**Background**

We build hydraulic manifolds for industrial machines. Each cylinder needs an electrically switched valve that reverses its oil flow and returns by itself when power fails. We need a size 6, four-port, two-position solenoid directional control valve with spring return. With no current, pump port P feeds work port A and B drains to tank port T. Current reverses this.

**Goals**

- Switch 50 L/min of filtered mineral oil at full manifold pressure.
- Lose no more than 0.5 L/min from P to T inside the valve.
- Stay energised indefinitely, or switch 10,000 times an hour.
- Allow shifting by finger with 50 N or less when the tank line is unpressurised.
- Factory cost of €40 or less at 20,000 valves a year.

**Constraints**

- The manifold is rated at 315 bar on P, A and B, and 160 bar on T.
- Mounting face to ISO 4401-03: M5 × 50 screws, in pairs 31 mm and 32.5 mm apart across and 40.5 mm apart along. Measured from the 31 mm pair, A lies at 12.7 mm, P and T at 21.5 mm and B at 30.2 mm. Ports are 7.5 mm at most.
- Cable plug to ISO 4400 form A: blades 6.3 × 0.8 mm, the current blades 18 mm apart, earth on a third side, M3 thread in the middle.
- Supply 24 V DC ±10%, with at most 1.5 A from the controller output.
- Surroundings 0 to 50 °C, with splashing water and oil; IP65 with the plug fitted.
- Valves stand side by side: width 50 mm or less, length 175 mm or less.
- Mass 1.5 kg or less.

The designer's answer:

## What the pressures and the supply demand

Three loads set the design.

- **Tank pressure.** 160 bar reaches both ends of the spool. On the 24.2 mm seal seat under the end cover it gives 16 MPa × 460 mm² = 7.4 kN. On the 19 mm pocket at the solenoid end it gives 4.5 kN.
- **Flow force.** Near mid-stroke, two edges in series share 315 bar, so the jet runs at √(2 × 15.75 MPa / 860 kg/m³) = 191 m/s. At 50 L/min a plain edge closes with 860 × 0.00083 × 191 × cos 69° = 49 N.
- **Low voltage.** The solenoid must still shift the spool at 21.6 V with a warm coil.

## Four choices that fix the layout

| Choice | Taken | Alternative | Why it loses |
|---|---|---|---|
| Armature | Runs in tank oil inside a pressure tube | Dry armature, sealed push pin | 16 MPa on a 4 mm pin is 201 N, against about 33 N of pull |
| Coil power | 18.5 W to pull in, then a holding current | Full current all the time | Needs a coil that is too long or too heavy, see below |
| Pressure tube | Two magnetic sections with a non-magnetic ring between | One tube of either kind | A magnetic tube bypasses the working gap; a non-magnetic one adds its 1.95 mm wall to the gaps that the flux must cross |
| Body | Casting with cored oil ways | Block with drilled oil ways | Five chambers to undercut inside a 12 mm bore, and cross-drillings to plug: extra machining that works against €40 |

## A spool that the oil must not hold shut

The spool is 12 mm across and moves 3 mm. Its 7.5 mm lands match the A and B chambers at mid-stroke, so each end position opens one edge by 1.5 mm and covers the other by 1.5 mm. At rest P feeds A and B drains to T; current reverses this. The opening is π × 12 × 1.5 = 57 mm², more than the 44 mm² port.

The return spring gives 2.4 N/mm: 24 N at rest, 27 N at mid-stroke and 31 N shifted. Plain edges would beat it. I therefore cut a cove under each pump edge and a ramp, 5.5 mm long at 24°, behind each tank edge. At 60 L/min and 315 bar I estimate 26 N closing less 11 N recovered, or 15 N net.

The spool is graded 10 to 14 µm under its honed bore. Fine grooves in the sealing strips balance the pressure round it. Both ends are alike, so it cannot go in backwards.

## Pulling hard for a tenth of a second

The winding is 51.5 mm long, with 1,710 turns of 0.315 mm wire and about 31 Ω; at 24 V it takes 0.77 A, or 18.5 W. That is 9.9 A/mm², too much for continuous duty. I allow 5.6 A/mm² in still air, at which this coil gives off 5.9 W, or 0.12 W per cm² of its outside. To carry the full current at that density it would have to be 51.5 × 9.9 / 5.6 = 91 mm long, and the valve about 211 mm. A 46 mm coil, the widest that a 50 mm valve could hold, pulls as hard on 8.7 W if it is 50 mm long, and then also gives off 0.12 W/cm². But at a copper fill of 0.59 it holds 50 × 0.59 × π/4 × (46² − 21.2²) = 38,600 mm³ of copper, or 0.35 kg against 0.10 kg here, so it breaks the mass limit.

A board under the cable socket therefore passes full current for 0.1 s and then regulates 0.30 A. That leaves 3.8 A/mm² and 0.30² × 31 = 2.8 W.

Estimated pull, warm at 21.6 V, is 33, 47 and 78 N over the stroke. The front tube's cone spans the 3 mm stroke and evens the pull. A 0.3 mm brass shim stops the armature sticking to the pole.

## Holding 160 bar round the armature

The tube is 18.9 mm outside and 15 mm inside. Its equivalent stress is √3 × 16 × 18.9² / (18.9² − 15²) = 75 MPa, against about 205 MPa yield. Its flange bears on a shoulder in the housing's front wall. Four M4 × 80 screws carry the thrust through rear cap and housing into the body. At 2.5 Nm the four hold about 12.5 kN, above the 4.5 kN thrust.

The pole's seals are radial, so its 0.1 mm end play opens no gap.

## Shifting by hand

A 3.95 mm pin passes through the tube's plug and pushes the armature. Its head, inside the tube, is also the armature's rest stop. A rubber boot covers it; the dome turns inside out over the stroke.

## Materials and processes at 20,000 a year

| Pieces | Material | Process and what it asks |
|---|---|---|
| Body | Cast iron GJL-300 | Sand cast round one core, milled, honed; 1.25 mm of stock at the A and B edges takes up core shift |
| Spool | 100Cr6 | Turned, hardened, ground, graded |
| End cover | Aluminium 6061-T6 | Sawn from extruded bar, turned, drilled |
| Housing | 11SMnPb30 | Sawn from square bar, bored from both ends, blackened |
| Pole, yoke ring, armature | 11SMnPb30 | Turned; armature slots milled |
| Front and rear tube | Stainless 430 | Turned, brazed on close cones, finished afterwards |
| Gap ring, tube plug | Stainless 304 | Turned; ring brazed, plug welded |
| Push pin; override pin | Stainless 304; brass C360 | Turned |
| Rear cap | Aluminium A380 | Die cast with draft; boot groove turned |
| Bobbin, terminal base | PA6-GF30 | Injection moulded with draft |
| Port plugs | LDPE | Injection moulded |
| Boot, gasket | FKM | Compression moulded |
| Blades, shim | Brass C260 | Blanked; blades tinned |
| Stop washer; nameplate | Spring steel; aluminium 5052 | Blanked |
| Guide rings | PTFE | Cut from tape, split |
| Springs | Spring steel; stainless 304 | Coiled |
| Coil, wrap | Copper; glass cloth tape | Wound, varnished |
| Hold board | FR4, 1 mm | Etched and populated in panels |

Aluminium for the cover and cap saves about 0.1 kg over steel. Screws, O-rings, clip, threaded insert, lock washer and grooved pins are bought in standard sizes.

## Order of assembly

1. Slide the graded spool into the body; add washer, spring, seal and end cover.
2. Braze the tube, finish it and weld in the plug. Fit the override pin from inside, then its spring and clip outside. Insert the armature and close the tube with the pole.
3. Put the wound bobbin into the housing from the rear and the tube from the front. Fit the earth blade, gasket and board, solder the leads, and screw down the terminal base. Pot the coil and fit the yoke ring.
4. Screw solenoid and rear cap to the body; snap on the boot.
5. Test, then fit nameplate, port seals and port plugs.

## Check against the brief

- **Mounting face and cable plug:** met; screw pairs 31 and 32.5 mm across and 40.5 mm along, 7.5 mm ports at 12.7, 21.5 and 30.2 mm; blades 6.3 × 0.8 mm, 18 mm apart, earth on a third side, M3 in the middle.
- **Length, width:** met at 171.2 mm over the boot's button, of 175 mm, and 44 of 50 mm.
- **Mass:** not shown yet. About 1.48 kg leaves only 0.02 kg below 1.5 kg, so the first castings have to be weighed; if they are heavy, the body's side panels must be sunk deeper between the mounting holes, which lie only about 2 mm under the panels' ends.
- **Controller current:** met; 26.4 V on a coil at 0 °C (28.6 Ω) draws 0.92 A of the 1.5 A.
- **315 and 160 bar:** to be tested by proof pressure.
- **50 L/min at 315 bar:** to be tested. The net flow force scales to about 12.5 N. With the coil at 95 °C and 21.6 V only about 7 N is spare, and the estimate may be 10 N off. When power fails, the spring has 27 − 12.5 = 14.5 N spare. Before release it must therefore be made about 3 N weaker, which leaves 10 N or more each way.
- **Leakage:** to be tested; estimated below 0.45 L/min with the loosest spool lying to one side.
- **Continuous duty and 10,000 switchings an hour:** to be tested in a heat run at 50 °C, and for shifting at 0 °C. A 36.5 mm coil in the same wire would lose about 8 W when cycling half on, half off, and 5.6 A/mm² allows it 4.2 W. The coil is therefore 51.5 mm long, and pulls as hard on 0.77 A as the shorter one on 1.08 A. At 26.4 V and 95 °C it draws 0.66 A, or 8.4 A/mm², and cycling averages √((8.4² × 0.1 + 3.8² × 0.08) / 0.36) = 4.8 A/mm²; whether the spool has shifted within the 0.1 s at 21.6 V has to be tested. The board's timer and regulator settings also need a bench check.
- **IP65:** to be tested.
- **Finger force:** to be tested; the springs take 38 N, and I estimate 42 to 44 N with seal and boot.
- **€40:** not costed; quotes for 20,000 a year are needed. The cored body, extruded cover bar, blanked parts and reversible spool serve it.

Weak spots:

- With oil through P to A alone, the tank ramp gives nothing back. That use is limited to about 40 L/min at 315 bar, and P to B alone to about 33 L/min, as the warm coil has only 47 − 27 = 20 N for it until the spring is made weaker. The buyer has to be asked whether any cylinder uses one work port only; if so, the pump edges need a better cove.
- Tank pressure pushes the override pin out: 25 bar adds 31 N to the finger force.
- The mounting screws may narrow the bore by up to 6 µm, which leaves 4 µm in the tightest grade. This is unsettled: the spool must be tried with the screws tight, and if it drags, the bore must be honed with the body screwed down.
- At the solenoid end the M4 threads run out into the mounting holes, so those screws need thread sealant.

## Forgotten port plugs

A port plug that lies below the mounting face doesn't stop the valve seating when it is forgotten; pressure can then drive it into the bore and jam the spool, and a cylinder may keep moving after power fails. The plugs therefore have hollow heads that stand 10 mm out of the mounting face: the M5 × 50 screws reach only 8 mm beyond it, so they cannot pull the valve down and crush the soft heads. Over a single forgotten plug the valve can tip. The farthest screw is 28.4 mm from the plug's rim, so it touches its thread at a tilt of atan(2 / 28.4) = 4° and grips one turn at atan(2.8 / 28.4) = 5.6°. I expect that to be too crooked for it to start, but it has to be tried on the first valves; if it does start, the heads must stand out further.

design.py (build123d, millimetres) builds the pieces and their assembly, and ends with product, the parts list, where each made piece names the folder of its shop programs. Its other words: bodies: what moves as one, the first standing still; joins: how the copies of a body hold; joints: a tree, each at 0 in the pose drawn; after: joints that move first; stops: copies that meet at the end of a range; followers: pushed along until they touch; springs: their two ends; order: each copy with the way it comes from, and how far; show: about six seconds of the product at work; part_of: the larger machine; in_place: wound, tied or threaded where it sits; yearly: how many are made in a year; spec: the ratings, loads, sizes and flows of such a product; harnesses: wires and cables with their ends, holds and runs, cut to length; fills: oil, gas, sand, potting or vacuum in a vessel, not drawn. Part 1 of 2:

FILE: design.py
"""Size 6 hydraulic 4/2 spool valve with a wet-armature 24 V solenoid and spring return.

At rest P feeds A and B drains to T; with the coil on, P feeds B and A drains to T.
The coil pulls in with 18.5 W; after 0.1 s a board under the socket cuts it back to a holding current.
"""
from build123d import *


BELOW = (Align.CENTER, Align.CENTER, Align.MAX)
ABOVE = (Align.CENTER, Align.CENTER, Align.MIN)
EDGE = 0.3  # chamfer on turned ends
POINT = 0.182  # length of a 140 degree drill point, in diameters
STROKE = 3

# Body: origin in the middle of the bore, solenoid toward +x, mounting face toward -y
BODY_L, BODY_H, BODY_W, BODY_EDGE = 64, 47, 44, 0.5
PANEL_L, PANEL_W, PANEL_R, PANEL_DEEP, PANEL_Y, PANEL_DRAFT = 40, 10, 2, 1, -14.5, 15
# ISO 4401-03 mounting face, x and z from the middle between P and T
PORTS = {"P": (0, -10.4), "A": (8.8, 0), "T": (0, 10.4), "B": (-8.7, 0)}
BOLTS = [(21.5, 15.5), (-19, 16.25), (-19, -16.25), (21.5, -15.5)]
PORT_D, BOLT_D = 7.5, 5.3
PORT_RING, PORT_SEAT_D, PORT_SEAT_DEEP = (9.2, 1.8), 12.5, 1.4  # the subplate squeezes the rings flush
PORT_DEEP, BOLT_SINK_D, BOLT_SINK_DEEP = 12.5, 9.5, 5  # for M5 x 50 screws
BORE, BORE_EDGE = 12, 0.4
CHAMBER_D, CHAMBER_W, CHAMBER_PITCH = 18, 5, 9.5  # cored rings T, B, P, A, T
GALLERY_W, GALLERY_Y, BRANCH_Y, BRIDGE_Y, BRIDGE_D, CORE_R = 8, -14, -13.5, 16, 7, 2
METER_D, METER_W = 15, 7.5  # cut edges of chambers A and B, with 1.25 of stock for a shifted core
POCKET_D, POCKET_DEEP, POCKET_MOUTH_D, POCKET_MOUTH_L = 19, 6, 20, 0.87  # 30 degree lead-in
END_RING, END_SEAT_D, END_SEAT_DEEP = (20, 2), 24.2, 1.5  # under the cover
VENT_D, VENT_Y = 2, 8.3  # from each spring pocket to tank
SCREW_PITCH, SCREW_D, SCREW_HOLE = 28, 4, 4.5
TAP_DRILL, TAP_DRILL_DEEP, TAP_DEEP = 3.3, 9.4, 8.3  # at the solenoid end they run out into the bolt holes
END = BODY_L / 2
SHOULDER = END - POCKET_DEEP
TANK_X = 2 * CHAMBER_PITCH

# Spool: alike at both ends, so it goes in either way; its lands just cover chambers A and B at half stroke
SPOOL_D = BORE - 0.012  # graded 0.010 to 0.014 under its honed bore, which the mounting screws pull oval
NECK_D, NECK_R, STEM_L, STEM_R = 7, 1.5, 9.5, 0.5
OVERLAP, END_ROOM = STROKE / 2, 0.5  # washer and spool stay clear of body and pole
SPOOL_END = SHOULDER + OVERLAP + END_ROOM
LAND_IN, LAND_OUT, GUIDE_X = CHAMBER_PITCH - METER_W / 2, CHAMBER_PITCH + METER_W / 2, TANK_X + CHAMBER_W / 2
# Oil passes a pump edge and a tank edge in series. At 60 l/min and 315 bar the coved pump edge closes with about 26 N,
# and the jet off the shallow tank ramp takes back 11 N: that leaves 15 N against the spring's 27 N.
RAMP_L, PUMP_NECK_D = 5.5, 7.3
COVE_X = LAND_IN - (NECK_R ** 2 - ((SPOOL_D - PUMP_NECK_D) / 2 - NECK_R) ** 2) ** 0.5
# A balancing groove lies in the middle of each strip that seals or guides
BALANCE_AT = [LAND_IN + OVERLAP / 2, LAND_OUT - OVERLAP / 2, (GUIDE_X + SHOULDER) / 2]
BALANCE_DEEP = 0.25  # 60 degree vee
WASHER_D, WASHER_HOLE, WASHER_T = 15, NECK_D + 2 * STEM_R, 1
SPRING_D, SPRING_WIRE, SPRING_L, SEAT_D = 10.5, 1, 12, 11
SPIGOT_D = POCKET_D - 0.1  # of cover and pole
WASHER_AT = END_ROOM - POCKET_DEEP
SEAT_AT = WASHER_AT + WASHER_T + SPRING_L

# End cover
COVER_W, COVER_H, COVER_Y, COVER_T, COVER_R = 36, 41, 2, 7, 3
BOSS_D, BOSS_TOP_D, BOSS_H = 28, 25, 4
COVER_SPIGOT_L, RECESS_D, RECESS_DEEP = 3, 16.5, 2
COVER_SCREW_L, LONG_SCREW_L = 14, 80  # class 10.9, 7 and 6.5 deep in the iron, 2.5 Nm with thread sealant

# Solenoid: its pieces have z along the spool; places named _AT count from the body's end
HOUSING_W, HOUSING_L, HOUSING_R = 35, 66, 0.5
HOUSING_BORE, HOUSING_WALL, FLANGE_SEAT_D = 31, 7, 23  # its front wall is screwed flat on the body
YOKE_SEAT_D, YOKE_T, YOKE_HUB_D, YOKE_L = 32, 3, 30, 5  # closes the coil room; its hub centres the rear cap
YOKE_D, YOKE_AT = YOKE_SEAT_D - 0.05, HOUSING_L - YOKE_T
# Spring and oil press both flanges into their seat; the pole's seals are radial, so its end play opens no gap
FLANGE_D, POLE_PLAY, TUBE_AT, TUBE_FLANGE_T = FLANGE_SEAT_D - 0.1, 0.1, 1.5, 3
FLANGE_SEAT_DEEP = TUBE_AT + TUBE_FLANGE_T
TUBE_HOLE = 19
TUBE_D, TUBE_BORE, TUBE_MOUTH_D, TUBE_MOUTH_L = TUBE_HOLE - 0.1, 15, 16, 1.5  # 75 MPa at 160 bar
POLE_D, POLE_FACE_AT, POLE_HOLE, POLE_SPIGOT_L = TUBE_BORE - 0.06, 39, 5, 4.5
SPIGOT_RING, SPIGOT_RING_AT, POLE_RING, POLE_RING_AT, GLAND_W, GLAND_DEEP = (16, 1.5), -2.5, (12, 1.5), 10.5, 2, 1.2
GLANDS = [(POCKET_D - 2 * GLAND_DEEP, SPIGOT_RING_AT), (TUBE_BORE - 2 * GLAND_DEEP, POLE_RING_AT)]
GAP_RING_L, SCARF_L, SCARF_LAND, TUBE_END_AT = 13, 3, 0.2, 75
ARMATURE_D, ARMATURE_L, SLOT_W, SLOT_FLOOR = TUBE_BORE - 0.2, 28, 2, 4.5
GUIDE_RING_D, GUIDE_RING_T, GUIDE_RING_L, GUIDE_RING_ARC = TUBE_BORE - 0.05, 0.5, 4, 345
RING_GROOVE_D, RING_GROOVE_W, RING_PITCH = GUIDE_RING_D - 2 * GUIDE_RING_T, GUIDE_RING_L + 0.4, 17
RINGS_Z = [(ARMATURE_L + way * RING_PITCH) / 2 for way in (-1, 1)]
SHIM_D, SHIM_HOLE, SHIM_T = 9, 3.3, 0.3
PIN_D, PIN_HOLE, PIN_HOLE_DEEP, PIN_TAIL_L = 4, 3, 9, 7
PIN_TAIL_D = PIN_HOLE + 0.02  # its knurl stands 0.1 proud
ARMATURE_AT = POLE_FACE_AT + STROKE + SHIM_T
GAP_RING_AT = POLE_FACE_AT  # the front tube's cone spans the stroke, and evens the pull
PIN_AT = OVERLAP + SPOOL_END + STEM_L - END
POLE_ROOMS = [(BORE + 2 * END_ROOM, PIN_AT - STEM_L + END_ROOM), (NECK_D + 2 * END_ROOM, PIN_AT + END_ROOM)]
PIN_L = ARMATURE_AT - SHIM_T - PIN_AT
PLUG_HOLE, PLUG_L = 4, 9
OVERRIDE_D, OVERRIDE_L, OVERRIDE_HEAD_D, OVERRIDE_HEAD_T = PLUG_HOLE - 0.05, 22, 6.5, 2
PLUG_AT = ARMATURE_AT + ARMATURE_L + OVERRIDE_HEAD_T
REAR_TUBE_AT = GAP_RING_AT + GAP_RING_L
REAR_TUBE_L = TUBE_END_AT - REAR_TUBE_AT
PLUG_SPIGOT_L = TUBE_END_AT - PLUG_AT
OVERRIDE_RING, SEAL_GROOVE_D, SEAL_GROOVE_W, SEAL_GROOVE_Z = (2.2, 1), 2.3, 1.3, 5  # squeezed 15%
CLIP_GROOVE_D, CLIP_GROOVE_W, CLIP_Z, CLIP_D, CLIP_T = 3.2, 0.8, 19.5, 7, 0.6  # DIN 6799 size 3.2
OVERRIDE_SPRING_D, OVERRIDE_SPRING_WIRE = 5.8, 0.5
OVERRIDE_SPRING_L = CLIP_Z + CLIP_GROOVE_W - CLIP_T - PLUG_L
BOBBIN_L = YOKE_AT - HOUSING_WALL - 0.2
BOBBIN_D, BOBBIN_BORE, BARREL_D, CHEEK_T = HOUSING_BORE - 0.3, TUBE_D + 0.2, 21.2, 1
BOBBIN_TAPER, CHEEK_TAPER = 0.25, 0.1  # draft
CHEEK_R = CHEEK_T / 2
SPLICE_ROOM, WIRE_SLOT_W = 1.3, 3  # both wire ends pass the slot; the leads are spliced and tied behind it
COIL_D, WRAP_D = 30, 30.4
COIL_Z = 2 * CHEEK_T + SPLICE_ROOM
COIL_L = BOBBIN_L - COIL_Z - CHEEK_T

# Rear cap and boot
CAP_T, CAP_R, CAP_CONE_D, CAP_END_D, CAP_L, CAP_RELIEF_D = 7.5, 1, 40, 30, 24, 7.6
CAP_DRAFT = 1
CAP_MOUTH_D, CAP_HOLE = 31, 21
CAP_NECK_D, CAP_NECK_L, CAP_COLLAR_D, CAP_BOSS_L = 25, 1.5, 27, 3
BOOT_D, BOOT_WALL, BOOT_R = 31, 1.2, 0.8
BOOT_GRIP, DOME_D, DOME_RISE, DOME_T = 0.5, 24, 1.5, 0.8  # the dome turns inside out over the stroke
BUTTON_D, BUTTON_T = 9, 1.7

# Terminal base: ISO 4400 form A; z stands up from the housing
BASE_L, BASE_W, BASE_H, BASE_R, BASE_AT = 29, 30, 8, 1.5, 15.5
BASE_WALL, BASE_DRAFT, BASE_SCREW_X, BASE_SCREW_Y, POST_R = 2, 1, 10.5, 8.75, 4.2
BASE_SCREWS = [(way * BASE_SCREW_X, way * BASE_SCREW_Y) for way in (-1, 1)]
ROOM_L, ROOM_W, WAIST_W = BASE_L - 2 * BASE_WALL, BASE_W - 2 * BASE_WALL, 2 * (BASE_SCREW_Y - POST_R)
BASE_SCREW_D, BASE_SCREW_L, BASE_HOLE, BASE_SINK_D, BASE_SEAT_Z, PAD_D = 3, 8, 3.2, 6, 4.2, 5.2
BASE_SEAT = Plane((HOUSING_W / 2, 0, BASE_AT), (0, 0, 1), (1, 0, 0)).location
BASE_TAP_DRILL, BASE_DRILL_DEEP, BASE_TAP_DEEP = 2.5, 6.5, 5.5
INSERT_D, INSERT_L, INSERT_BOSS_D = 4, 5, 8
BLADE_W, BLADE_T, BLADE_OFF, BLADE_PROUD, BLADE_R = 6.3, 0.8, 9, 11, 1.5
TAIL_W, TAIL_PITCH, TAIL_Z, TAIL_HOLE = 1.2, 5, 1, 1.7  # each blade stands in the board on two tails
BLADE_PLACES = [Plane.YZ.offset(way * BLADE_OFF - BLADE_T / 2).location for way in (1, -1)]
EARTH_PROUD, EARTH_BEND_R, BLADE_PLAY = 12, 0.8, 0.2  # it meets the plug first
EARTH_SCREW, EARTH_SCREW_L = (0, -BASE_SCREW_Y), 5  # clamps the earth blade's foot metal to metal
LOCK_D, LOCK_HOLE, LOCK_T = 6.2, 3.1, 0.8  # DIN 127 B, M3
EARTH_BEND_Y, EARTH_TOE_Y = BLADE_OFF - BLADE_T / 2 - EARTH_BEND_R, -BASE_SCREW_Y - BLADE_W / 2
WING_W, WING_H, WING_R = 8.5, 2.5, 0.4  # under the base's roof, they take the plug's pull
WING_Z = BASE_H - BASE_WALL - BLADE_PLAY - WING_H / 2
LEAD_HOLE, LEAD_X, LEAD_PITCH, WIRE_HOLE = 5, -6, 2, 0.8  # over the bobbin's slot
GASKET_T, GROMMET_L, GROMMET_HOLE = 1.5, (HOUSING_W - HOUSING_BORE) / 2, 3.5
LIP_W, LIP_H = 1.1, 0.35  # the base stands on two pads, and only this lip round its room squeezes the gasket

# Hold board: it lies on the gasket, with an ear in each corner that has no screw
BOARD_T, BOARD_PLAY, BOARD_R = 1, 0.5, 2
EAR_L = (ROOM_L - WING_W) / 2 - BOARD_PLAY

# Nameplate
PLATE_L, PLATE_W, PLATE_T, PLATE_R = 30, BODY_W, 1, 0.5
PLATE_X = (BOLTS[0][0] + BOLTS[1][0]) / 2
PLATE_HOLE, RIVET_PITCH, RIVET_DEEP = 2.3, 36, 5
RIVET_D, RIVET_L, RIVET_HEAD_D, RIVET_HEAD_H = 2, 5, 3.5, 1.2  # ISO 8746
RIVET_RIDGES_D, RIVET_RIDGE_R, RIVET_TIP_L = 2.15, 0.15, 0.6
RIVETS = [(PLATE_X, way * RIVET_PITCH / 2) for way in (1, -1)]

# Port plugs: their hollow heads stand out further than the M5 screws reach, to keep the valve from being mounted over a forgotten one
STOPPER_D, STOPPER_T = 8.5, 1  # the foot stands in the recess, inside the seal
STOPPER_RIM_D, STOPPER_PROUD = 11, 10  # wider than the manifold's ports
STOPPER_L, STOPPER_GRIP, STOPPER_TAPER = 3, 0.25, 0.2  # hollow shank


# Turned outlines as (radius, z)
def spigot(length, shoulder=0):
    return [(SPIGOT_D / 2 - EDGE, -length), (SPIGOT_D / 2, EDGE - length), (SPIGOT_D / 2, shoulder)]


POLE_SPIGOT = spigot(POLE_SPIGOT_L, POLE_PLAY)
POLE_CORE = [(FLANGE_D / 2, TUBE_AT), (POLE_D / 2, TUBE_AT), (POLE_D / 2, POLE_FACE_AT - EDGE), (POLE_D / 2 - EDGE, POLE_FACE_AT)]
COVER_SEAT = [(RECESS_D / 2, -COVER_SPIGOT_L), (RECESS_D / 2, RECESS_DEEP - COVER_SPIGOT_L),
              (SEAT_D / 2, RECESS_DEEP - COVER_SPIGOT_L), (SEAT_D / 2, SEAT_AT)]
TUBE_MOUTH = [(TUBE_BORE / 2, TUBE_MOUTH_L), (TUBE_MOUTH_D / 2, 0)]  # lead-in for the guide rings and the seal
TUBE_FLANGE = [(FLANGE_D / 2, TUBE_FLANGE_T - EDGE), (FLANGE_D / 2 - EDGE, TUBE_FLANGE_T), (TUBE_D / 2, TUBE_FLANGE_T)]
FLANGE_SEAT = [(FLANGE_SEAT_D / 2, 0), (FLANGE_SEAT_D / 2, FLANGE_SEAT_DEEP),
               (TUBE_HOLE / 2 + EDGE, FLANGE_SEAT_DEEP), (TUBE_HOLE / 2, FLANGE_SEAT_DEEP + EDGE)]
COIL_ROOM = [(YOKE_SEAT_D / 2, HOUSING_L), (YOKE_SEAT_D / 2, YOKE_AT), (HOUSING_BORE / 2, YOKE_AT), (HOUSING_BORE / 2, HOUSING_WALL)]
YOKE_HUB = [(YOKE_HUB_D / 2, YOKE_L), (YOKE_HUB_D / 2, YOKE_T), (YOKE_D / 2, YOKE_T)]


def scarf(z, way):
    """The cone on which a magnetic tube meets the gap ring, from the outside in."""
    tip = z + way * SCARF_L
    return [(TUBE_D / 2, z), (TUBE_D / 2 - SCARF_LAND, z), (TUBE_BORE / 2 + SCARF_LAND, tip), (TUBE_BORE / 2, tip)]


def half_section(*points):
    with BuildSketch(Plane.XZ) as section:
        with BuildLine():
            Polyline(*points, close=True)
        make_face()
    return section.sketch


def drilled(d, depth):
    """A blind hole down from z = 0, ending in the drill's point."""
    with BuildPart() as hole:
        revolve(half_section((0, 0), (d / 2, 0), (d / 2, -depth), (0, -depth - POINT * d)))
    return hole.part


def sleeve(outer, inner, length):
    with BuildPart() as part:
        with BuildSketch():
            Circle(outer / 2)
            Circle(inner / 2, mode=Mode.SUBTRACT)
        extrude(amount=length)
    return part.part


def galleries():
    """The cored oil ways of the body."""
    legs = {-TANK_X: [(BRIDGE_Y, 0)], -CHAMBER_PITCH: [(GALLERY_Y, 0)], 0: [(GALLERY_Y, PORTS["P"][1])],
            CHAMBER_PITCH: [(GALLERY_Y, 0)], TANK_X: [(BRIDGE_Y, 0), (GALLERY_Y, 0)]}
    bend = PORTS["T"][1]
    with BuildPart() as core:
        for x, ends in legs.items():  # each ring with the leg to its port or to the bridge
            with BuildPart() as chamber:
                with BuildSketch(Plane.YZ.offset(x)):
                    Circle(CHAMBER_D / 2 + CORE_R)
                    for end in ends:
                        SlotCenterPoint(Vector(end) / 2, end, GALLERY_W + 2 * CORE_R)
                    offset(amount=-CORE_R)
                extrude(amount=CHAMBER_W / 2, both=True)
                fillet(chamber.faces().filter_by(Axis.X).edges(), CORE_R)
        with BuildSketch(Plane.YZ):  # tank bridge over the bore
            with Locations((BRIDGE_Y, 0)):
                Circle(BRIDGE_D / 2)
        extrude(amount=TANK_X, both=True)
        with BuildPart() as branch:  # round port A to port T
            with BuildSketch(Plane.XZ.offset(-BRANCH_Y)):
                with BuildLine() as way:
                    FilletPolyline((-PORT_D / 4, bend), (TANK_X, bend), (TANK_X, 0), radius=CHAMBER_PITCH)
                SlotArc(way.wire(), CHAMBER_W)
            extrude(amount=GALLERY_W / 2, both=True)
            fillet(branch.faces().filter_by(Axis.Y).edges(), CORE_R)
    return core.part


def panels():
    """The sunk panel in each cast side."""
    with BuildPart() as pads:
        with BuildSketch(Plane.XY.offset(BODY_W / 2)):
            with Locations((0, PANEL_Y)):
                RectangleRounded(PANEL_L, PANEL_W, PANEL_R)
        extrude(amount=-PANEL_DEEP, taper=PANEL_DRAFT)
        mirror(about=Plane.XY)  # the panel on the P side
    return pads.part


def on_face(places, deep=0):
    """Places on the mounting face, z pointing out of it."""
    return [Location((x, deep - BODY_H / 2, z), (90, 0, 0)) for x, z in places]


def on_top(places, high=0):
    return [Location((x, high + BODY_H / 2, z), (-90, 0, 0)) for x, z in places]


def make_body():
    with BuildPart() as body:
        Box(BODY_L, BODY_H, BODY_W)
        chamfer(body.edges(), BODY_EDGE)
        add([panels(), galleries()], mode=Mode.SUBTRACT)
        Cylinder(BORE / 2, BODY_L, rotation=(0, 90, 0), mode=Mode.SUBTRACT)
        with GridLocations(2 * CHAMBER_PITCH, 0, 2, 1):
            Cylinder(METER_D / 2, METER_W, rotation=(0, 90, 0), mode=Mode.SUBTRACT)
        for way in (1, -1):
            with Locations(Plane((way * END, 0, 0), (0, 1, 0), (way, 0, 0))):
                Hole(POCKET_D / 2, POCKET_DEEP)
                if way > 0:  # lead-in for the spigot's seal
                    Cone(POCKET_D / 2, POCKET_MOUTH_D / 2, POCKET_MOUTH_L, align=BELOW, mode=Mode.SUBTRACT)
                else:
                    Hole(END_SEAT_D / 2, END_SEAT_DEEP)
                with Locations((0, 0, -POCKET_DEEP)):  # lead-in for the spool
                    Cone(BORE / 2, BORE / 2 + BORE_EDGE, BORE_EDGE, align=BELOW, mode=Mode.SUBTRACT)
                with Locations((VENT_Y, 0)):
                    Hole(VENT_D / 2, END - TANK_X)
                with GridLocations(SCREW_PITCH, SCREW_PITCH, 2, 2):
                    add(drilled(TAP_DRILL, TAP_DRILL_DEEP), mode=Mode.SUBTRACT)
                    Hole(SCREW_D / 2, TAP_DEEP)
        with Locations(*on_face(PORTS.values())):
            add(drilled(PORT_D, PORT_DEEP), mode=Mode.SUBTRACT)
            Hole(PORT_SEAT_D / 2, PORT_SEAT_DEEP)
        with Locations(*on_top(BOLTS)):
            CounterBoreHole(BOLT_D / 2, BOLT_SINK_D / 2, BOLT_SINK_DEEP)
        for mouths, d in ((on_top(BOLTS), BOLT_SINK_D), (on_face(BOLTS), BOLT_D)):
            with Locations(*mouths):
                Cone(d / 2, d / 2 + EDGE, EDGE, align=BELOW, mode=Mode.SUBTRACT)
        with Locations(*on_top(RIVETS)):
            add(drilled(RIVET_D, RIVET_DEEP), mode=Mode.SUBTRACT)
    return body.part


def make_spool():
    r = SPOOL_D / 2
    with BuildPart() as spool:
        Cylinder(r, SPOOL_END, align=ABOVE)
        chamfer(spool.edges().sort_by(Axis.Z)[-1], EDGE)
        Cylinder(NECK_D / 2, SPOOL_END + STEM_L, align=ABOVE)
        stem, tip = spool.edges().filter_by(GeomType.CIRCLE).group_by(SortBy.RADIUS)[0].sort_by(Axis.Z)
        chamfer(tip, EDGE)
        fillet(stem, STEM_R)
        with BuildSketch(Plane.XZ) as grooves:
            Polygon((NECK_D / 2, LAND_OUT), (BORE, LAND_OUT), (BORE, GUIDE_X), (r, GUIDE_X), (NECK_D / 2, GUIDE_X - RAMP_L), align=None)
            fillet(grooves.vertices().group_by(Axis.X)[0], NECK_R)  # tank neck with its ramp
            with Locations((PUMP_NECK_D / 2 + NECK_R, 0)):  # pump neck with its coves
                SlotCenterToCenter(2 * COVE_X, 2 * NECK_R, rotation=90)
            with Locations(*[(r, z) for z in BALANCE_AT]):
                RegularPolygon(BALANCE_DEEP, 3, rotation=180)
        revolve(mode=Mode.SUBTRACT)
        mirror(about=Plane.XY)
    return spool.part


def make_stop_washer():
    return sleeve(WASHER_D, WASHER_HOLE, WASHER_T)


def make_spool_spring():
    return sleeve(SPRING_D, SPRING_D - 2 * SPRING_WIRE, SPRING_L)


def make_end_cover():
    with BuildPart() as cover:
        with BuildSketch():
            with Locations((0, COVER_Y)):
                RectangleRounded(COVER_W, COVER_H, COVER_R)
            with GridLocations(SCREW_PITCH, SCREW_PITCH, 2, 2):
                Circle(SCREW_HOLE / 2, mode=Mode.SUBTRACT)
        extrude(amount=COVER_T)
        with Locations((0, 0, COVER_T)):
            Cone(BOSS_D / 2, BOSS_TOP_D / 2, BOSS_H, align=ABOVE)
        revolve(half_section((0, -COVER_SPIGOT_L), *spigot(COVER_SPIGOT_L), (0, 0)))
        revolve(half_section((0, -COVER_SPIGOT_L), *COVER_SEAT, (0, SEAT_AT)), mode=Mode.SUBTRACT)
    return cover.part


def make_pole():
    with BuildPart() as pole:
        revolve(half_section((0, -POLE_SPIGOT_L), *POLE_SPIGOT, (FLANGE_D / 2, POLE_PLAY), *POLE_CORE, (0, POLE_FACE_AT)))
        for d, z in POLE_ROOMS:
            with Locations((0, 0, z)):
                Cylinder(d / 2, z + POLE_SPIGOT_L, align=BELOW, mode=Mode.SUBTRACT)
        Hole(POLE_HOLE / 2)
        for d, z in GLANDS:
            with Locations((0, 0, z - GLAND_W / 2)):
                add(sleeve(POCKET_D, d, GLAND_W), mode=Mode.SUBTRACT)
    return pole.part


def make_front_tube():
    with BuildPart() as tube:
        revolve(half_section(*TUBE_MOUTH, (FLANGE_D / 2, 0), *TUBE_FLANGE, *scarf(GAP_RING_AT - TUBE_AT, 1)))
    return tube.part


def make_gap_ring():
    with BuildPart() as ring:
        revolve(half_section(*scarf(0, 1), *scarf(GAP_RING_L, -1)[::-1]))
    return ring.part


def make_rear_tube():
    with BuildPart() as tube:
        revolve(half_section(*scarf(0, -1), (TUBE_BORE / 2, REAR_TUBE_L), (TUBE_D / 2, REAR_TUBE_L)))
    return tube.part


def make_tube_plug():
    with BuildPart() as plug:
        Cylinder(POLE_D / 2, PLUG_SPIGOT_L, align=ABOVE)
        with Locations((0, 0, PLUG_L)):
            Cylinder(TUBE_D / 2, PLUG_L - PLUG_SPIGOT_L, align=BELOW)
        Hole(PLUG_HOLE / 2)
        Cone(PLUG_HOLE / 2 + EDGE, PLUG_HOLE / 2, 3 * EDGE, align=ABOVE, mode=Mode.SUBTRACT)  # lead-in for the seal
    return plug.part


def make_armature():
    with BuildPart() as armature:
        Cylinder(ARMATURE_D / 2, ARMATURE_L, align=ABOVE)
        with Locations(*[(0, 0, z - RING_GROOVE_W / 2) for z in RINGS_Z]):
            add(sleeve(TUBE_BORE, RING_GROOVE_D, RING_GROOVE_W), mode=Mode.SUBTRACT)
        with PolarLocations(SLOT_FLOOR + ARMATURE_D / 2, 2):  # oil passes under the guide rings
            Box(ARMATURE_D, SLOT_W, ARMATURE_L, align=ABOVE, mode=Mode.SUBTRACT)
        add(drilled(PIN_HOLE, PIN_HOLE_DEEP), rotation=(180, 0, 0), mode=Mode.SUBTRACT)
    return armature.part


def make_guide_ring():
    with BuildPart() as ring:
        with BuildSketch(Plane.XZ), Locations(((GUIDE_RING_D - GUIDE_RING_T) / 2, 0)):
            Rectangle(GUIDE_RING_T, GUIDE_RING_L)
        revolve(revolution_arc=GUIDE_RING_ARC)
    return ring.part


def make_shim():
    return sleeve(SHIM_D, SHIM_HOLE, SHIM_T)


def make_push_pin():
    with BuildPart() as pin:
        Cylinder(PIN_D / 2, PIN_L, align=ABOVE)
        Cylinder(PIN_TAIL_D / 2, PIN_L + PIN_TAIL_L, align=ABOVE)
        rounds = pin.edges().filter_by(GeomType.CIRCLE).sort_by(Axis.Z)
        chamfer([rounds[0], rounds[-1]], EDGE)
    return pin.part


def make_override_pin():
    with BuildPart() as pin:
        Cylinder(OVERRIDE_HEAD_D / 2, OVERRIDE_HEAD_T, align=BELOW)
        Cylinder(OVERRIDE_D / 2, OVERRIDE_L, align=ABOVE)
        chamfer(pin.edges().sort_by(Axis.Z)[-1], EDGE)
        for d, width, z in ((SEAL_GROOVE_D, SEAL_GROOVE_W, SEAL_GROOVE_Z), (CLIP_GROOVE_D, CLIP_GROOVE_W, CLIP_Z)):
            with Locations((0, 0, z)):
                add(sleeve(PLUG_HOLE, d, width), mode=Mode.SUBTRACT)
    return pin.part


def make_override_spring():
    return sleeve(OVERRIDE_SPRING_D, OVERRIDE_SPRING_D - 2 * OVERRIDE_SPRING_WIRE, OVERRIDE_SPRING_L)


def make_bobbin():
    bore, root, rim = BOBBIN_BORE / 2, BARREL_D / 2, BOBBIN_D / 2
    with BuildPart() as bobbin:
        revolve(half_section((bore, BOBBIN_L / 2), (bore + BOBBIN_TAPER, 0), (rim, 0), (rim, BOBBIN_L), (bore + BOBBIN_TAPER, BOBBIN_L)))
        for z, width in ((CHEEK_T, SPLICE_ROOM), (COIL_Z, COIL_L)):
            with BuildSketch(Plane.XZ) as room:
                Polygon((root, z), (rim, z - CHEEK_TAPER), (rim, z + width + CHEEK_TAPER), (root, z + width), align=None)
                fillet(room.vertices().group_by(Axis.X)[0], CHEEK_R)
            revolve(mode=Mode.SUBTRACT)
        split(bisect_by=Plane.XZ.offset(-COIL_D / 2))  # a flat keeps the gate's stub off the housing
        with BuildSketch(Plane.XY.offset(COIL_Z - CHEEK_T / 2)):  # wire slot in the cheek between the two rooms
            with Locations((rim, 0)):
                Trapezoid(WIRE_SLOT_W + 1, 2 * (rim - bore), 87, rotation=90)
            Circle(root, mode=Mode.SUBTRACT)
        extrude(amount=CHEEK_T, both=True, mode=Mode.SUBTRACT)
    return bobbin.part


def make_coil():
    with BuildPart() as coil:
        add(sleeve(COIL_D, BARREL_D, COIL_L))
        fillet(coil.edges().filter_by(GeomType.CIRCLE).group_by(SortBy.RADIUS)[0], CHEEK_R)
    return coil.part


def make_coil_wrap():
    return sleeve(WRAP_D, COIL_D, COIL_L)


def make_housing():
    with BuildPart() as housing:
        with BuildSketch():
            RectangleRounded(HOUSING_W, HOUSING_W, HOUSING_R)
            Circle(TUBE_HOLE / 2, mode=Mode.SUBTRACT)
            with GridLocations(SCREW_PITCH, SCREW_PITCH, 2, 2):
                Circle(SCREW_HOLE / 2, mode=Mode.SUBTRACT)
        extrude(amount=HOUSING_L)
        revolve(half_section((0, 0), *FLANGE_SEAT), mode=Mode.SUBTRACT)
        revolve(half_section((0, HOUSING_L), *COIL_ROOM, (0, HOUSING_WALL)), mode=Mode.SUBTRACT)
        with Locations(BASE_SEAT):
            with Locations(*BASE_SCREWS, EARTH_SCREW):
                add(drilled(BASE_TAP_DRILL, BASE_DRILL_DEEP), mode=Mode.SUBTRACT)
                Hole(BASE_SCREW_D / 2, BASE_TAP_DEEP)
            with Locations((LEAD_X, 0)):
                Hole(LEAD_HOLE / 2, 2 * GROMMET_L)
    return housing.part


def make_yoke_ring():
    with BuildPart() as ring:
        revolve(half_section((TUBE_HOLE / 2, 0), (TUBE_HOLE / 2, YOKE_L), *YOKE_HUB, (YOKE_D / 2, 0)))
    return ring.part


def make_rear_cap():
    with BuildPart() as cap:
        with BuildSketch():
            RectangleRounded(HOUSING_W, HOUSING_W, CAP_R)
        extrude(amount=CAP_L, taper=CAP_DRAFT)
        revolve(half_section((CAP_CONE_D / 2, CAP_T), (HOUSING_W, CAP_T), (HOUSING_W, CAP_L), (CAP_END_D / 2, CAP_L)),
                mode=Mode.SUBTRACT)
        with Locations((0, 0, CAP_L)):  # the boot snaps over this collar
            Cylinder(CAP_COLLAR_D / 2, CAP_BOSS_L, align=ABOVE)
            add(sleeve(CAP_END_D, CAP_NECK_D, CAP_NECK_L), mode=Mode.SUBTRACT)
        Cone(CAP_MOUTH_D / 2, CAP_HOLE / 2, CAP_L + CAP_BOSS_L, align=ABOVE, mode=Mode.SUBTRACT)
        with Locations((0, 0, CAP_T)), GridLocations(SCREW_PITCH, SCREW_PITCH, 2, 2):
            Cone(CAP_RELIEF_D / 2, CAP_RELIEF_D / 2 + 0.5, CAP_L - CAP_T, align=ABOVE, mode=Mode.SUBTRACT)
            Hole(SCREW_HOLE / 2)
    return cap.part


def make_boot():
    rim, crown = CAP_BOSS_L + BOOT_WALL, CAP_BOSS_L + DOME_RISE
    neck, collar, dome, button = (CAP_NECK_D - BOOT_GRIP) / 2, (CAP_COLLAR_D - BOOT_GRIP) / 2, DOME_D / 2, BUTTON_D / 2
    with BuildPart() as boot:
        revolve(half_section((neck, 0), (BOOT_D / 2, 0), (BOOT_D / 2, rim), (dome, rim), (dome, CAP_BOSS_L),
                             (collar, CAP_BOSS_L), (collar, CAP_NECK_L), (neck, CAP_NECK_L)))
        fillet(boot.edges().group_by(Axis.Z)[-1].sort_by(SortBy.RADIUS)[-1], BOOT_R)
        revolve(half_section((0, crown), (button, crown), (dome, CAP_BOSS_L), (dome, CAP_BOSS_L + DOME_T),
                             (button, crown + DOME_T), (button, crown + BUTTON_T), (0, crown + BUTTON_T)))
        fillet(boot.edges().sort_by(Axis.Z)[-1], BOOT_R)
    return boot.part


def make_hold_board():
    length, reach = ROOM_L - BOARD_PLAY, (ROOM_W - BOARD_PLAY) / 2
    with BuildPart() as board:
        with BuildSketch() as outline:
            Rectangle(length, WAIST_W - BOARD_PLAY)
            with Locations(*[(way * (length - EAR_L) / 2, -way * reach / 2) for way in (1, -1)]):
                Rectangle(EAR_L, reach)
            fillet(outline.vertices(), BOARD_R)
            with GridLocations(2 * BLADE_OFF, TAIL_PITCH, 2, 2):
                Circle(TAIL_HOLE / 2, mode=Mode.SUBTRACT)
            with Locations((LEAD_X, 0)), GridLocations(0, LEAD_PITCH, 1, 2):
                Circle(WIRE_HOLE / 2, mode=Mode.SUBTRACT)
        extrude(amount=BOARD_T)
    return board.part


def make_contact_blade():
    foot, roof, upright = GASKET_T + BOARD_T, BASE_H - BASE_WALL, (Align.CENTER, Align.MIN)
    with BuildPart() as blade:
        with BuildSketch():
            with Locations((0, foot)):
                RectangleRounded(BLADE_W, BASE_H + BLADE_PROUD - foot, BLADE_R, align=upright)
                RectangleRounded(WING_W, roof - foot, WING_R, align=upright)
            with Locations((0, TAIL_Z)), GridLocations(TAIL_PITCH, 0, 2, 1):
                RectangleRounded(TAIL_W, roof - TAIL_Z, WING_R, align=upright)
        extrude(amount=BLADE_T)
    return blade.part


def make_earth_blade():
    rise = EARTH_BEND_R + BLADE_T
    with BuildPart() as blade:
        with BuildSketch() as foot:
            with Locations((0, EARTH_TOE_Y)):
                Rectangle(BLADE_W, EARTH_BEND_Y - EARTH_TOE_Y, align=(Align.CENTER, Align.MIN))
            fillet(foot.vertices().group_by(Axis.Y)[0], BLADE_R)
            with Locations(EARTH_SCREW):
                Circle(BASE_HOLE / 2, mode=Mode.SUBTRACT)
        extrude(amount=BLADE_T)
        with BuildSketch(Plane.XZ.offset(-EARTH_BEND_Y)):
            Rectangle(BLADE_W, BLADE_T, align=(Align.CENTER, Align.MIN))
        revolve(axis=Axis((0, EARTH_BEND_Y, rise), (1, 0, 0)), revolution_arc=90)
        with BuildSketch(Plane.XZ.offset(-BLADE_OFF)) as upright:
            with Locations((0, rise)):
                Rectangle(BLADE_W, BASE_H + EARTH_PROUD - rise, align=(Align.CENTER, Align.MIN))
            fillet(upright.vertices().group_by(Axis.Y)[-1], BLADE_R)
            with Locations((0, WING_Z)):
                RectangleRounded(WING_W, WING_H, WING_R)
        extrude(amount=BLADE_T / 2, both=True)
    return blade.part


def room_outline():
    """Between the walls and the two screw posts."""
    with BuildSketch() as room:
        Rectangle(ROOM_L, ROOM_W)
        with Locations(*[(way * ROOM_L / 2, way * ROOM_W / 2) for way in (1, -1)]):
            Rectangle(ROOM_L - 2 * (BASE_SCREW_X - POST_R), ROOM_W - WAIST_W, mode=Mode.SUBTRACT)
        fillet(room.vertices(), BASE_WALL)
    return room.sketch


def base_hollow():
    """The room for the board and the earth screw under the terminal base."""
    with BuildPart() as room:
        with BuildSketch(Plane.XY.offset(GASKET_T)):
            add(room_outline())
        extrude(amount=BASE_H - GASKET_T - BASE_WALL)
        draft(room.faces().sort_by(Axis.Z)[1:-1], Plane.XY.offset(GASKET_T), BASE_DRAFT)
        with BuildSketch(Plane.XY.offset(BASE_H)):
            Circle(INSERT_BOSS_D / 2)
        extrude(amount=-INSERT_L, taper=BASE_DRAFT, mode=Mode.SUBTRACT)
        fillet(room.edges().group_by(Axis.Z)[-1], BASE_WALL / 4)
    return room.part


def make_terminal_base():
    with BuildPart() as base:
        with BuildSketch(Plane.XY.offset(GASKET_T)):
            RectangleRounded(BASE_L, BASE_W, BASE_R)
        extrude(amount=BASE_H - GASKET_T, taper=BASE_DRAFT)
        with BuildSketch(Plane.XY.offset(GASKET_T)):  # sealing lip
            add(room_outline())
            offset(amount=LIP_W)
            add(room_outline(), mode=Mode.SUBTRACT)
        extrude(amount=-LIP_H)
        add(base_hollow(), mode=Mode.SUBTRACT)
        with Locations(*BASE_SCREWS):
            Cylinder(PAD_D / 2, GASKET_T, align=ABOVE)
        with BuildSketch(Plane.XY.offset(BASE_H)), Locations(*BASE_SCREWS):
            Circle(BASE_SINK_D / 2)
        extrude(amount=BASE_SEAT_Z - BASE_H, taper=BASE_DRAFT, mode=Mode.SUBTRACT)
        with Locations(*BASE_SCREWS):
            Hole(BASE_HOLE / 2)
        with Locations((0, 0, BASE_H)), PolarLocations(BLADE_OFF, 3, angular_range=270):  # the cable plug's gasket seals these slots
            Box(BLADE_T + BLADE_PLAY, BLADE_W + BLADE_PLAY, BASE_WALL, align=BELOW, mode=Mode.SUBTRACT)
        Hole(INSERT_D / 2)
    return base.part


def make_gasket():
    with BuildPart() as gasket:
        with BuildSketch():
            RectangleRounded(BASE_L, BASE_W, BASE_R)
            RectangleRounded(BLADE_W + 2 * BLADE_PLAY, 2 * (BLADE_PLAY - EARTH_TOE_Y), BLADE_R, mode=Mode.SUBTRACT)  # for the earth blade
            with Locations(*BASE_SCREWS):
                Circle((PAD_D + BLADE_PLAY) / 2, mode=Mode.SUBTRACT)
            with GridLocations(2 * BLADE_OFF, TAIL_PITCH, 2, 2):  # for the tails' solder
                Circle(TAIL_W + BLADE_PLAY, mode=Mode.SUBTRACT)
        extrude(amount=GASKET_T)
        with Locations((LEAD_X, 0)):  # grommet for the leads
            Cylinder(LEAD_HOLE / 2, GROMMET_L, align=BELOW)
            Hole(GROMMET_HOLE / 2)
    return gasket.part


def make_nameplate():
    with BuildPart() as plate:
        with BuildSketch():
            RectangleRounded(PLATE_L, PLATE_W, PLATE_R)
            with GridLocations(0, RIVET_PITCH, 1, 2):
                Circle(PLATE_HOLE / 2, mode=Mode.SUBTRACT)
        extrude(amount=PLATE_T)
    return plate.part


def make_port_plug():
    root = (PORT_D + STOPPER_GRIP) / 2
    tip = root - STOPPER_TAPER
    foot, rim, top = STOPPER_D / 2, STOPPER_RIM_D / 2, PORT_SEAT_DEEP + STOPPER_PROUD
    with BuildPart() as plug:
        revolve(half_section((0, 0), (foot, 0), (rim, top), (rim - STOPPER_T, top), (foot - STOPPER_T, STOPPER_T), (0, STOPPER_T)))
        revolve(half_section((root, 0), (tip, -STOPPER_L), (tip - STOPPER_T, -STOPPER_L), (tip - STOPPER_T - STOPPER_TAPER / 2, 0)))
    return plug.part


def make_cap_screw(d, length):
    head, key = {3: (5.5, 2.5), 4: (7, 3)}[d]  # ISO 4762
    with BuildPart() as screw:
        Cylinder(head / 2, d, align=ABOVE)
        fillet(screw.edges().sort_by(Axis.Z)[-1], d / 8)
        Cylinder(d / 2, length, align=BELOW)
        chamfer(screw.edges().sort_by(Axis.Z)[0], d / 8)
        with BuildSketch(Plane.XY.offset(d)):
            RegularPolygon(key / 2, 6, major_radius=False)
        extrude(amount=-0.55 * d, mode=Mode.SUBTRACT)
    return screw.part


def make_lock_washer():
    with BuildPart() as washer:
        add(sleeve(LOCK_D, LOCK_HOLE, LOCK_T))
        Box(LOCK_D, LOCK_T / 3, LOCK_T, align=(Align.MIN, Align.CENTER, Align.MIN), mode=Mode.SUBTRACT)
    return washer.part


def make_o_ring(bore, cord):
    with BuildPart() as ring:
        Torus((bore + cord) / 2, cord / 2)
    return ring.part


def make_clip():
    with BuildPart() as clip:
        with BuildSketch():
            Circle(CLIP_D / 2)
            Circle(CLIP_GROOVE_D / 2, mode=Mode.SUBTRACT)
            Rectangle(CLIP_D, 0.83 * CLIP_GROOVE_D, align=(Align.MIN, Align.CENTER), mode=Mode.SUBTRACT)
        extrude(amount=CLIP_T)
    return clip.part


def make_insert():
    with BuildPart() as insert:
        Cylinder(INSERT_D / 2, INSERT_L, align=BELOW)
        Hole(BASE_SCREW_D / 2)
    return insert.part


def make_grooved_pin():
    with BuildPart() as pin:
        with BuildSketch(Plane.XZ):
            with BuildLine():
                TangentArc((0, RIVET_HEAD_H), (RIVET_HEAD_D / 2, 0), tangent=(1, 0))
                Polyline((RIVET_HEAD_D / 2, 0), (0, 0), (0, RIVET_HEAD_H))
            make_face()
        revolve()
        with BuildSketch():
            Circle(RIVET_D / 2)
            with PolarLocations(RIVET_RIDGES_D / 2 - RIVET_RIDGE_R, 3):  # ridges that bite into the hole
                Circle(RIVET_RIDGE_R)
        extrude(amount=RIVET_TIP_L - RIVET_L)
        with Locations((0, 0, -RIVET_L)):
            Cone(0.38 * RIVET_D, 0.49 * RIVET_D, RIVET_TIP_L, align=ABOVE)
    return pin.part


MIDDLE = Location((0, BODY_H / 2, BODY_W / 2))


def side_a(at):
    """A place on the axis, counted outward from the body's solenoid end."""
    return MIDDLE * Plane.YZ.offset(END + at).location


def side_b(at):
    return MIDDLE * Plane.ZY.offset(END + at).location

BASE = side_a(0) * BASE_SEAT

if __name__ == "__main__":
    corners = GridLocations(SCREW_PITCH, SCREW_PITCH, 2, 2).locations
    assembly = Compound(children=[
        MIDDLE * make_body(),  # Body-1
        side_a(OVERLAP - END) * make_spool(),  # Spool-1
        side_b(WASHER_AT) * make_stop_washer(),  # Stop washer-1
        side_b(WASHER_AT + WASHER_T) * make_spool_spring(),  # Spool spring-1
        side_b(-END_SEAT_DEEP / 2) * make_o_ring(*END_RING),  # End seal-1
        side_b(0) * make_end_cover(),  # End cover-1
        *[side_b(COVER_T) * c * make_cap_screw(SCREW_D, COVER_SCREW_L) for c in corners],  # Cover screw
        side_a(0) * make_pole(),  # Pole-1
        side_a(SPIGOT_RING_AT) * make_o_ring(*SPIGOT_RING),  # Spigot seal-1
        side_a(POLE_RING_AT) * make_o_ring(*POLE_RING),  # Pole seal-1
        side_a(TUBE_AT) * make_front_tube(),  # Front tube-1
        side_a(GAP_RING_AT) * make_gap_ring(),  # Gap ring-1
        side_a(REAR_TUBE_AT) * make_rear_tube(),  # Rear tube-1
        side_a(PLUG_AT) * make_tube_plug(),  # Tube plug-1
        side_a(ARMATURE_AT) * make_armature(),  # Armature-1
        *[side_a(ARMATURE_AT + z) * make_guide_ring() for z in RINGS_Z],  # Guide ring
        side_a(ARMATURE_AT - SHIM_T) * make_shim(),  # Shim-1
        side_a(PIN_AT) * make_push_pin(),  # Push pin-1
        side_a(PLUG_AT) * make_override_pin(),  # Override pin-1
        side_a(PLUG_AT + SEAL_GROOVE_Z + SEAL_GROOVE_W / 2) * make_o_ring(*OVERRIDE_RING),  # Override seal-1
        side_a(PLUG_AT + PLUG_L) * make_override_spring(),  # Override spring-1
        side_a(PLUG_AT + PLUG_L + OVERRIDE_SPRING_L) * make_clip(),  # Clip-1
        side_a(HOUSING_WALL) * make_bobbin(),  # Bobbin-1
        side_a(HOUSING_WALL + COIL_Z) * make_coil(),  # Coil-1
        side_a(HOUSING_WALL + COIL_Z) * make_coil_wrap(),  # Coil wrap-1
        side_a(0) * make_housing(),  # Housing-1
        side_a(YOKE_AT) * make_yoke_ring(),  # Yoke ring-1
        side_a(HOUSING_L) * make_rear_cap(),  # Rear cap-1
        *[side_a(HOUSING_L + CAP_T) * c * make_cap_screw(SCREW_D, LONG_SCREW_L) for c in corners],  # Long screw
        side_a(HOUSING_L + CAP_L) * make_boot(),  # Boot-1
        BASE * make_gasket(),  # Gasket-1
        BASE * Pos(0, 0, GASKET_T) * make_hold_board(),  # Hold board-1
        BASE * make_terminal_base(),  # Terminal base-1
        *[BASE * place * make_contact_blade() for place in BLADE_PLACES],  # Contact blade
        BASE * make_earth_blade(),  # Earth blade-1
        BASE * Pos(*EARTH_SCREW, BLADE_T) * make_lock_washer(),  # Lock washer-1
        BASE * Pos(*EARTH_SCREW, BLADE_T + LOCK_T) * make_cap_screw(BASE_SCREW_D, EARTH_SCREW_L),  # Earth screw-1
        BASE * Pos(0, 0, BASE_H) * make_insert(),  # Insert-1
        *[BASE * Pos(x, y, BASE_SEAT_Z) * make_cap_screw(BASE_SCREW_D, BASE_SCREW_L) for x, y in BASE_SCREWS],  # Base screw
        MIDDLE * on_top([(PLATE_X, 0)])[0] * make_nameplate(),  # Nameplate-1
        *[MIDDLE * place * make_grooved_pin() for place in on_top(RIVETS, PLATE_T)],  # Grooved pin
        *[MIDDLE * place * make_o_ring(*PORT_RING) for place in on_face(PORTS.values(), PORT_SEAT_DEEP - PORT_RING[1] / 2)],  # Port seal
        *[MIDDLE * place * make_port_plug() for place in on_face(PORTS.values(), PORT_SEAT_DEEP)],  # Port plug
    ])


def made(name, material, finish, **more):
    return {name: {"folder": name.lower().replace(" ", "_"), "material": material, "finish": finish, **more}}


def seal(size, finish="black rubber"):
    return {"bought": "ORING {}x{}".format(*size), "material": "rubber FKM", "finish": finish}


def copies(name, count):
    return [f"{name}-{n + 1}" for n in range(count)]


def point(place, x=0, y=0, z=0):
    return list((place * Pos(x, y, z)).position)


def put(names, way, travel):
    return {"put": [names] if isinstance(names, str) else names, "from": way, "travel": travel}


A_WAY, B_WAY, TOP, FACE = [1, 0, 0], [-1, 0, 0], [0, 1, 0], [0, -1, 0]
MOUTH = {name: point(MIDDLE * place) for name, place in zip(PORTS, on_face(PORTS.values(), 8))}
REST, SHIFTED = {"armature": 0}, {"armature": STROKE}
AMPS, SPLICE_Z = 0.77, (BARREL_D + COIL_D) / 4 - HOUSING_W / 2

product = {
    "name": "Single-solenoid hydraulic directional valve, size 6",
    "yearly": 20000,
    "part_of": "hydraulic manifold",
    "pieces": {
        **made("Body", "cast iron GJL-300", "#5a6062 paint"),  # the faces that seal or fit are bare
        **made("Spool", "bearing steel 100Cr6", "steel"),
        **made("Stop washer", "spring steel", "steel"),
        **made("Spool spring", "spring steel", "steel"),
        **made("End cover", "aluminium 6061-T6", "aluminium"),
        **made("Pole", "free-cutting steel 11SMnPb30", "zinc steel"),
        **made("Front tube", "stainless steel 430", "stainless steel"),
        **made("Gap ring", "stainless steel 304", "stainless steel"),
        **made("Rear tube", "stainless steel 430", "stainless steel"),
        **made("Tube plug", "stainless steel 304", "stainless steel"),
        **made("Armature", "free-cutting steel 11SMnPb30", "steel"),
        **made("Guide ring", "PTFE", "white plastic", flexible=True),
        **made("Shim", "brass C260", "brass"),
        **made("Push pin", "stainless steel 304", "stainless steel"),
        **made("Override pin", "brass C360", "brass"),
        **made("Override spring", "stainless steel 304", "stainless steel"),
        **made("Bobbin", "PA6-GF30", "black plastic"),
        **made("Coil", "copper winding", "copper"),
        **made("Coil wrap", "insulation winding", "white plastic"),  # glass cloth tape
        **made("Yoke ring", "free-cutting steel 11SMnPb30", "zinc steel"),
        **made("Housing", "free-cutting steel 11SMnPb30", "blackened steel"),
        **made("Rear cap", "aluminium A380", "aluminium"),
        **made("Boot", "rubber FKM", "black rubber"),
        **made("Gasket", "rubber FKM", "black rubber"),
        **made("Terminal base", "PA6-GF30", "black plastic"),
        **made("Hold board", "FR4", "green plastic"),  # cuts the coil back to its holding current
        **made("Contact blade", "brass C260", "tin"),
        **made("Earth blade", "brass C260", "tin"),
        **made("Nameplate", "aluminium 5052-H32", "aluminium"),
        **made("Port plug", "LDPE", "#66646a plastic", flexible=True),
        "Cover screw": {"bought": f"ISO4762 M4x{COVER_SCREW_L}", "finish": "blackened steel"},
        "Long screw": {"bought": f"ISO4762 M4x{LONG_SCREW_L}", "finish": "blackened steel"},
        "Base screw": {"bought": f"ISO4762 M3x{BASE_SCREW_L}"},
        "Earth screw": {"bought": f"ISO4762 M3x{EARTH_SCREW_L}", "finish": "zinc steel"},
        "Lock washer": {"bought": "spring lock washer M3, DIN 127 B, 3.1 x 6.2 x 0.8", "material": "zinc steel",
                        "finish": "zinc steel", "grams": 0.11},
        "Insert": {"bought": f"INSERT M3x{INSERT_L}"},
        "Clip": {"bought": f"DIN6799 {CLIP_GROOVE_D}"},
        "Grooved pin": {"bought": "grooved pin 2 x 5, round head, steel, ISO 8746", "material": "mild steel",
                        "finish": "zinc steel", "grams": 0.18},
        "Port seal": seal(PORT_RING, "#585856 rubber"),
        "End seal": seal(END_RING),
        "Spigot seal": seal(SPIGOT_RING),  # 90 Shore A, to bridge the spigot's play at 160 bar
        "Pole seal": seal(POLE_RING),
        "Override seal": seal(OVERRIDE_RING),
    },
    "bodies": {
        "frame": ["Body-1"],
        "armature": ["Armature-1", *copies("Guide ring", 2), "Shim-1", "Push pin-1"],
        "spool": ["Spool-1", "Stop washer-1"],
        "override": ["Override pin-1", "Override seal-1", "Clip-1"],
    },
    "joins": [
        ["Gap ring-1", "Front tube-1", "braze"], ["Rear tube-1", "Gap ring-1", "braze"],  # 18 MPa; a weld would melt the thin cones
        ["Tube plug-1", "Rear tube-1", "weld"],  # by electron beam
        ["Push pin-1", "Armature-1", "press"],  # knurled; its shoulder clamps the shim
        *[[name, "Armature-1", "snap"] for name in copies("Guide ring", 2)],  # the tube keeps them in their grooves
        ["Coil-1", "Bobbin-1", "glue"], ["Coil wrap-1", "Coil-1", "glue"],  # varnish
        ["Bobbin-1", "Housing-1", "glue"], ["Yoke ring-1", "Housing-1", "glue"],  # potting; the rear cap lies over the ring
        ["Terminal base-1", "Insert-1", "overmould"],
        *[[name, "Hold board-1", "solder"] for name in copies("Contact blade", 2)],
        *[[name, "Housing-1", "glue"] for name in copies("Base screw", 2)],  # thread lock, which also seals them
        ["Boot-1", "Rear cap-1", "snap"],
        *[[name, "Body-1", "press"] for name in copies("Grooved pin", 2) + copies("Port plug", 4)],
        *[[name, "Body-1", "press"] for name in copies("Port seal", 4)],  # they only cling by their rims until mounted
    ],
    "joints": [{"name": name, "type": "slide", "on": "frame", "moves": name, "at": point(side_a(at)), "axis": B_WAY, "range": [0, STROKE]}
               for name, at in (("armature", ARMATURE_AT), ("spool", -END), ("override", PLUG_AT))],
    "followers": [  # the spool's spring keeps spool, push pin and armature together, and drives them back to the override's head
        {"joint": "armature", "between": ["Armature-1", "Override pin-1"], "toward": -1},
        {"joint": "spool", "between": ["Spool-1", "Push pin-1"], "toward": -1},
    ],
    "stops": [
        {"joint": "armature", "at": 0, "between": ["Armature-1", "Override pin-1"]},
        {"joint": "armature", "at": STROKE, "between": ["Shim-1", "Pole-1"]},
        {"joint": "spool", "at": 0, "between": ["Spool-1", "Push pin-1"]},
        {"joint": "override", "at": 0, "between": ["Override pin-1", "Tube plug-1"]},
    ],
    "springs": [
        {"copy": "Spool spring-1", "from": ["spool", point(side_b(SEAT_AT - SPRING_L))], "to": ["frame", point(side_b(SEAT_AT))]},
        {"copy": "Override spring-1", "from": ["frame", point(side_a(PLUG_AT + PLUG_L))],
         "to": ["override", point(side_a(PLUG_AT + PLUG_L + OVERRIDE_SPRING_L))]},
    ],
    "fills": [{"in": "Housing-1", "of": "potting", "litres": 0.0025}],  # seals coil and splices; poured once all three screws are in
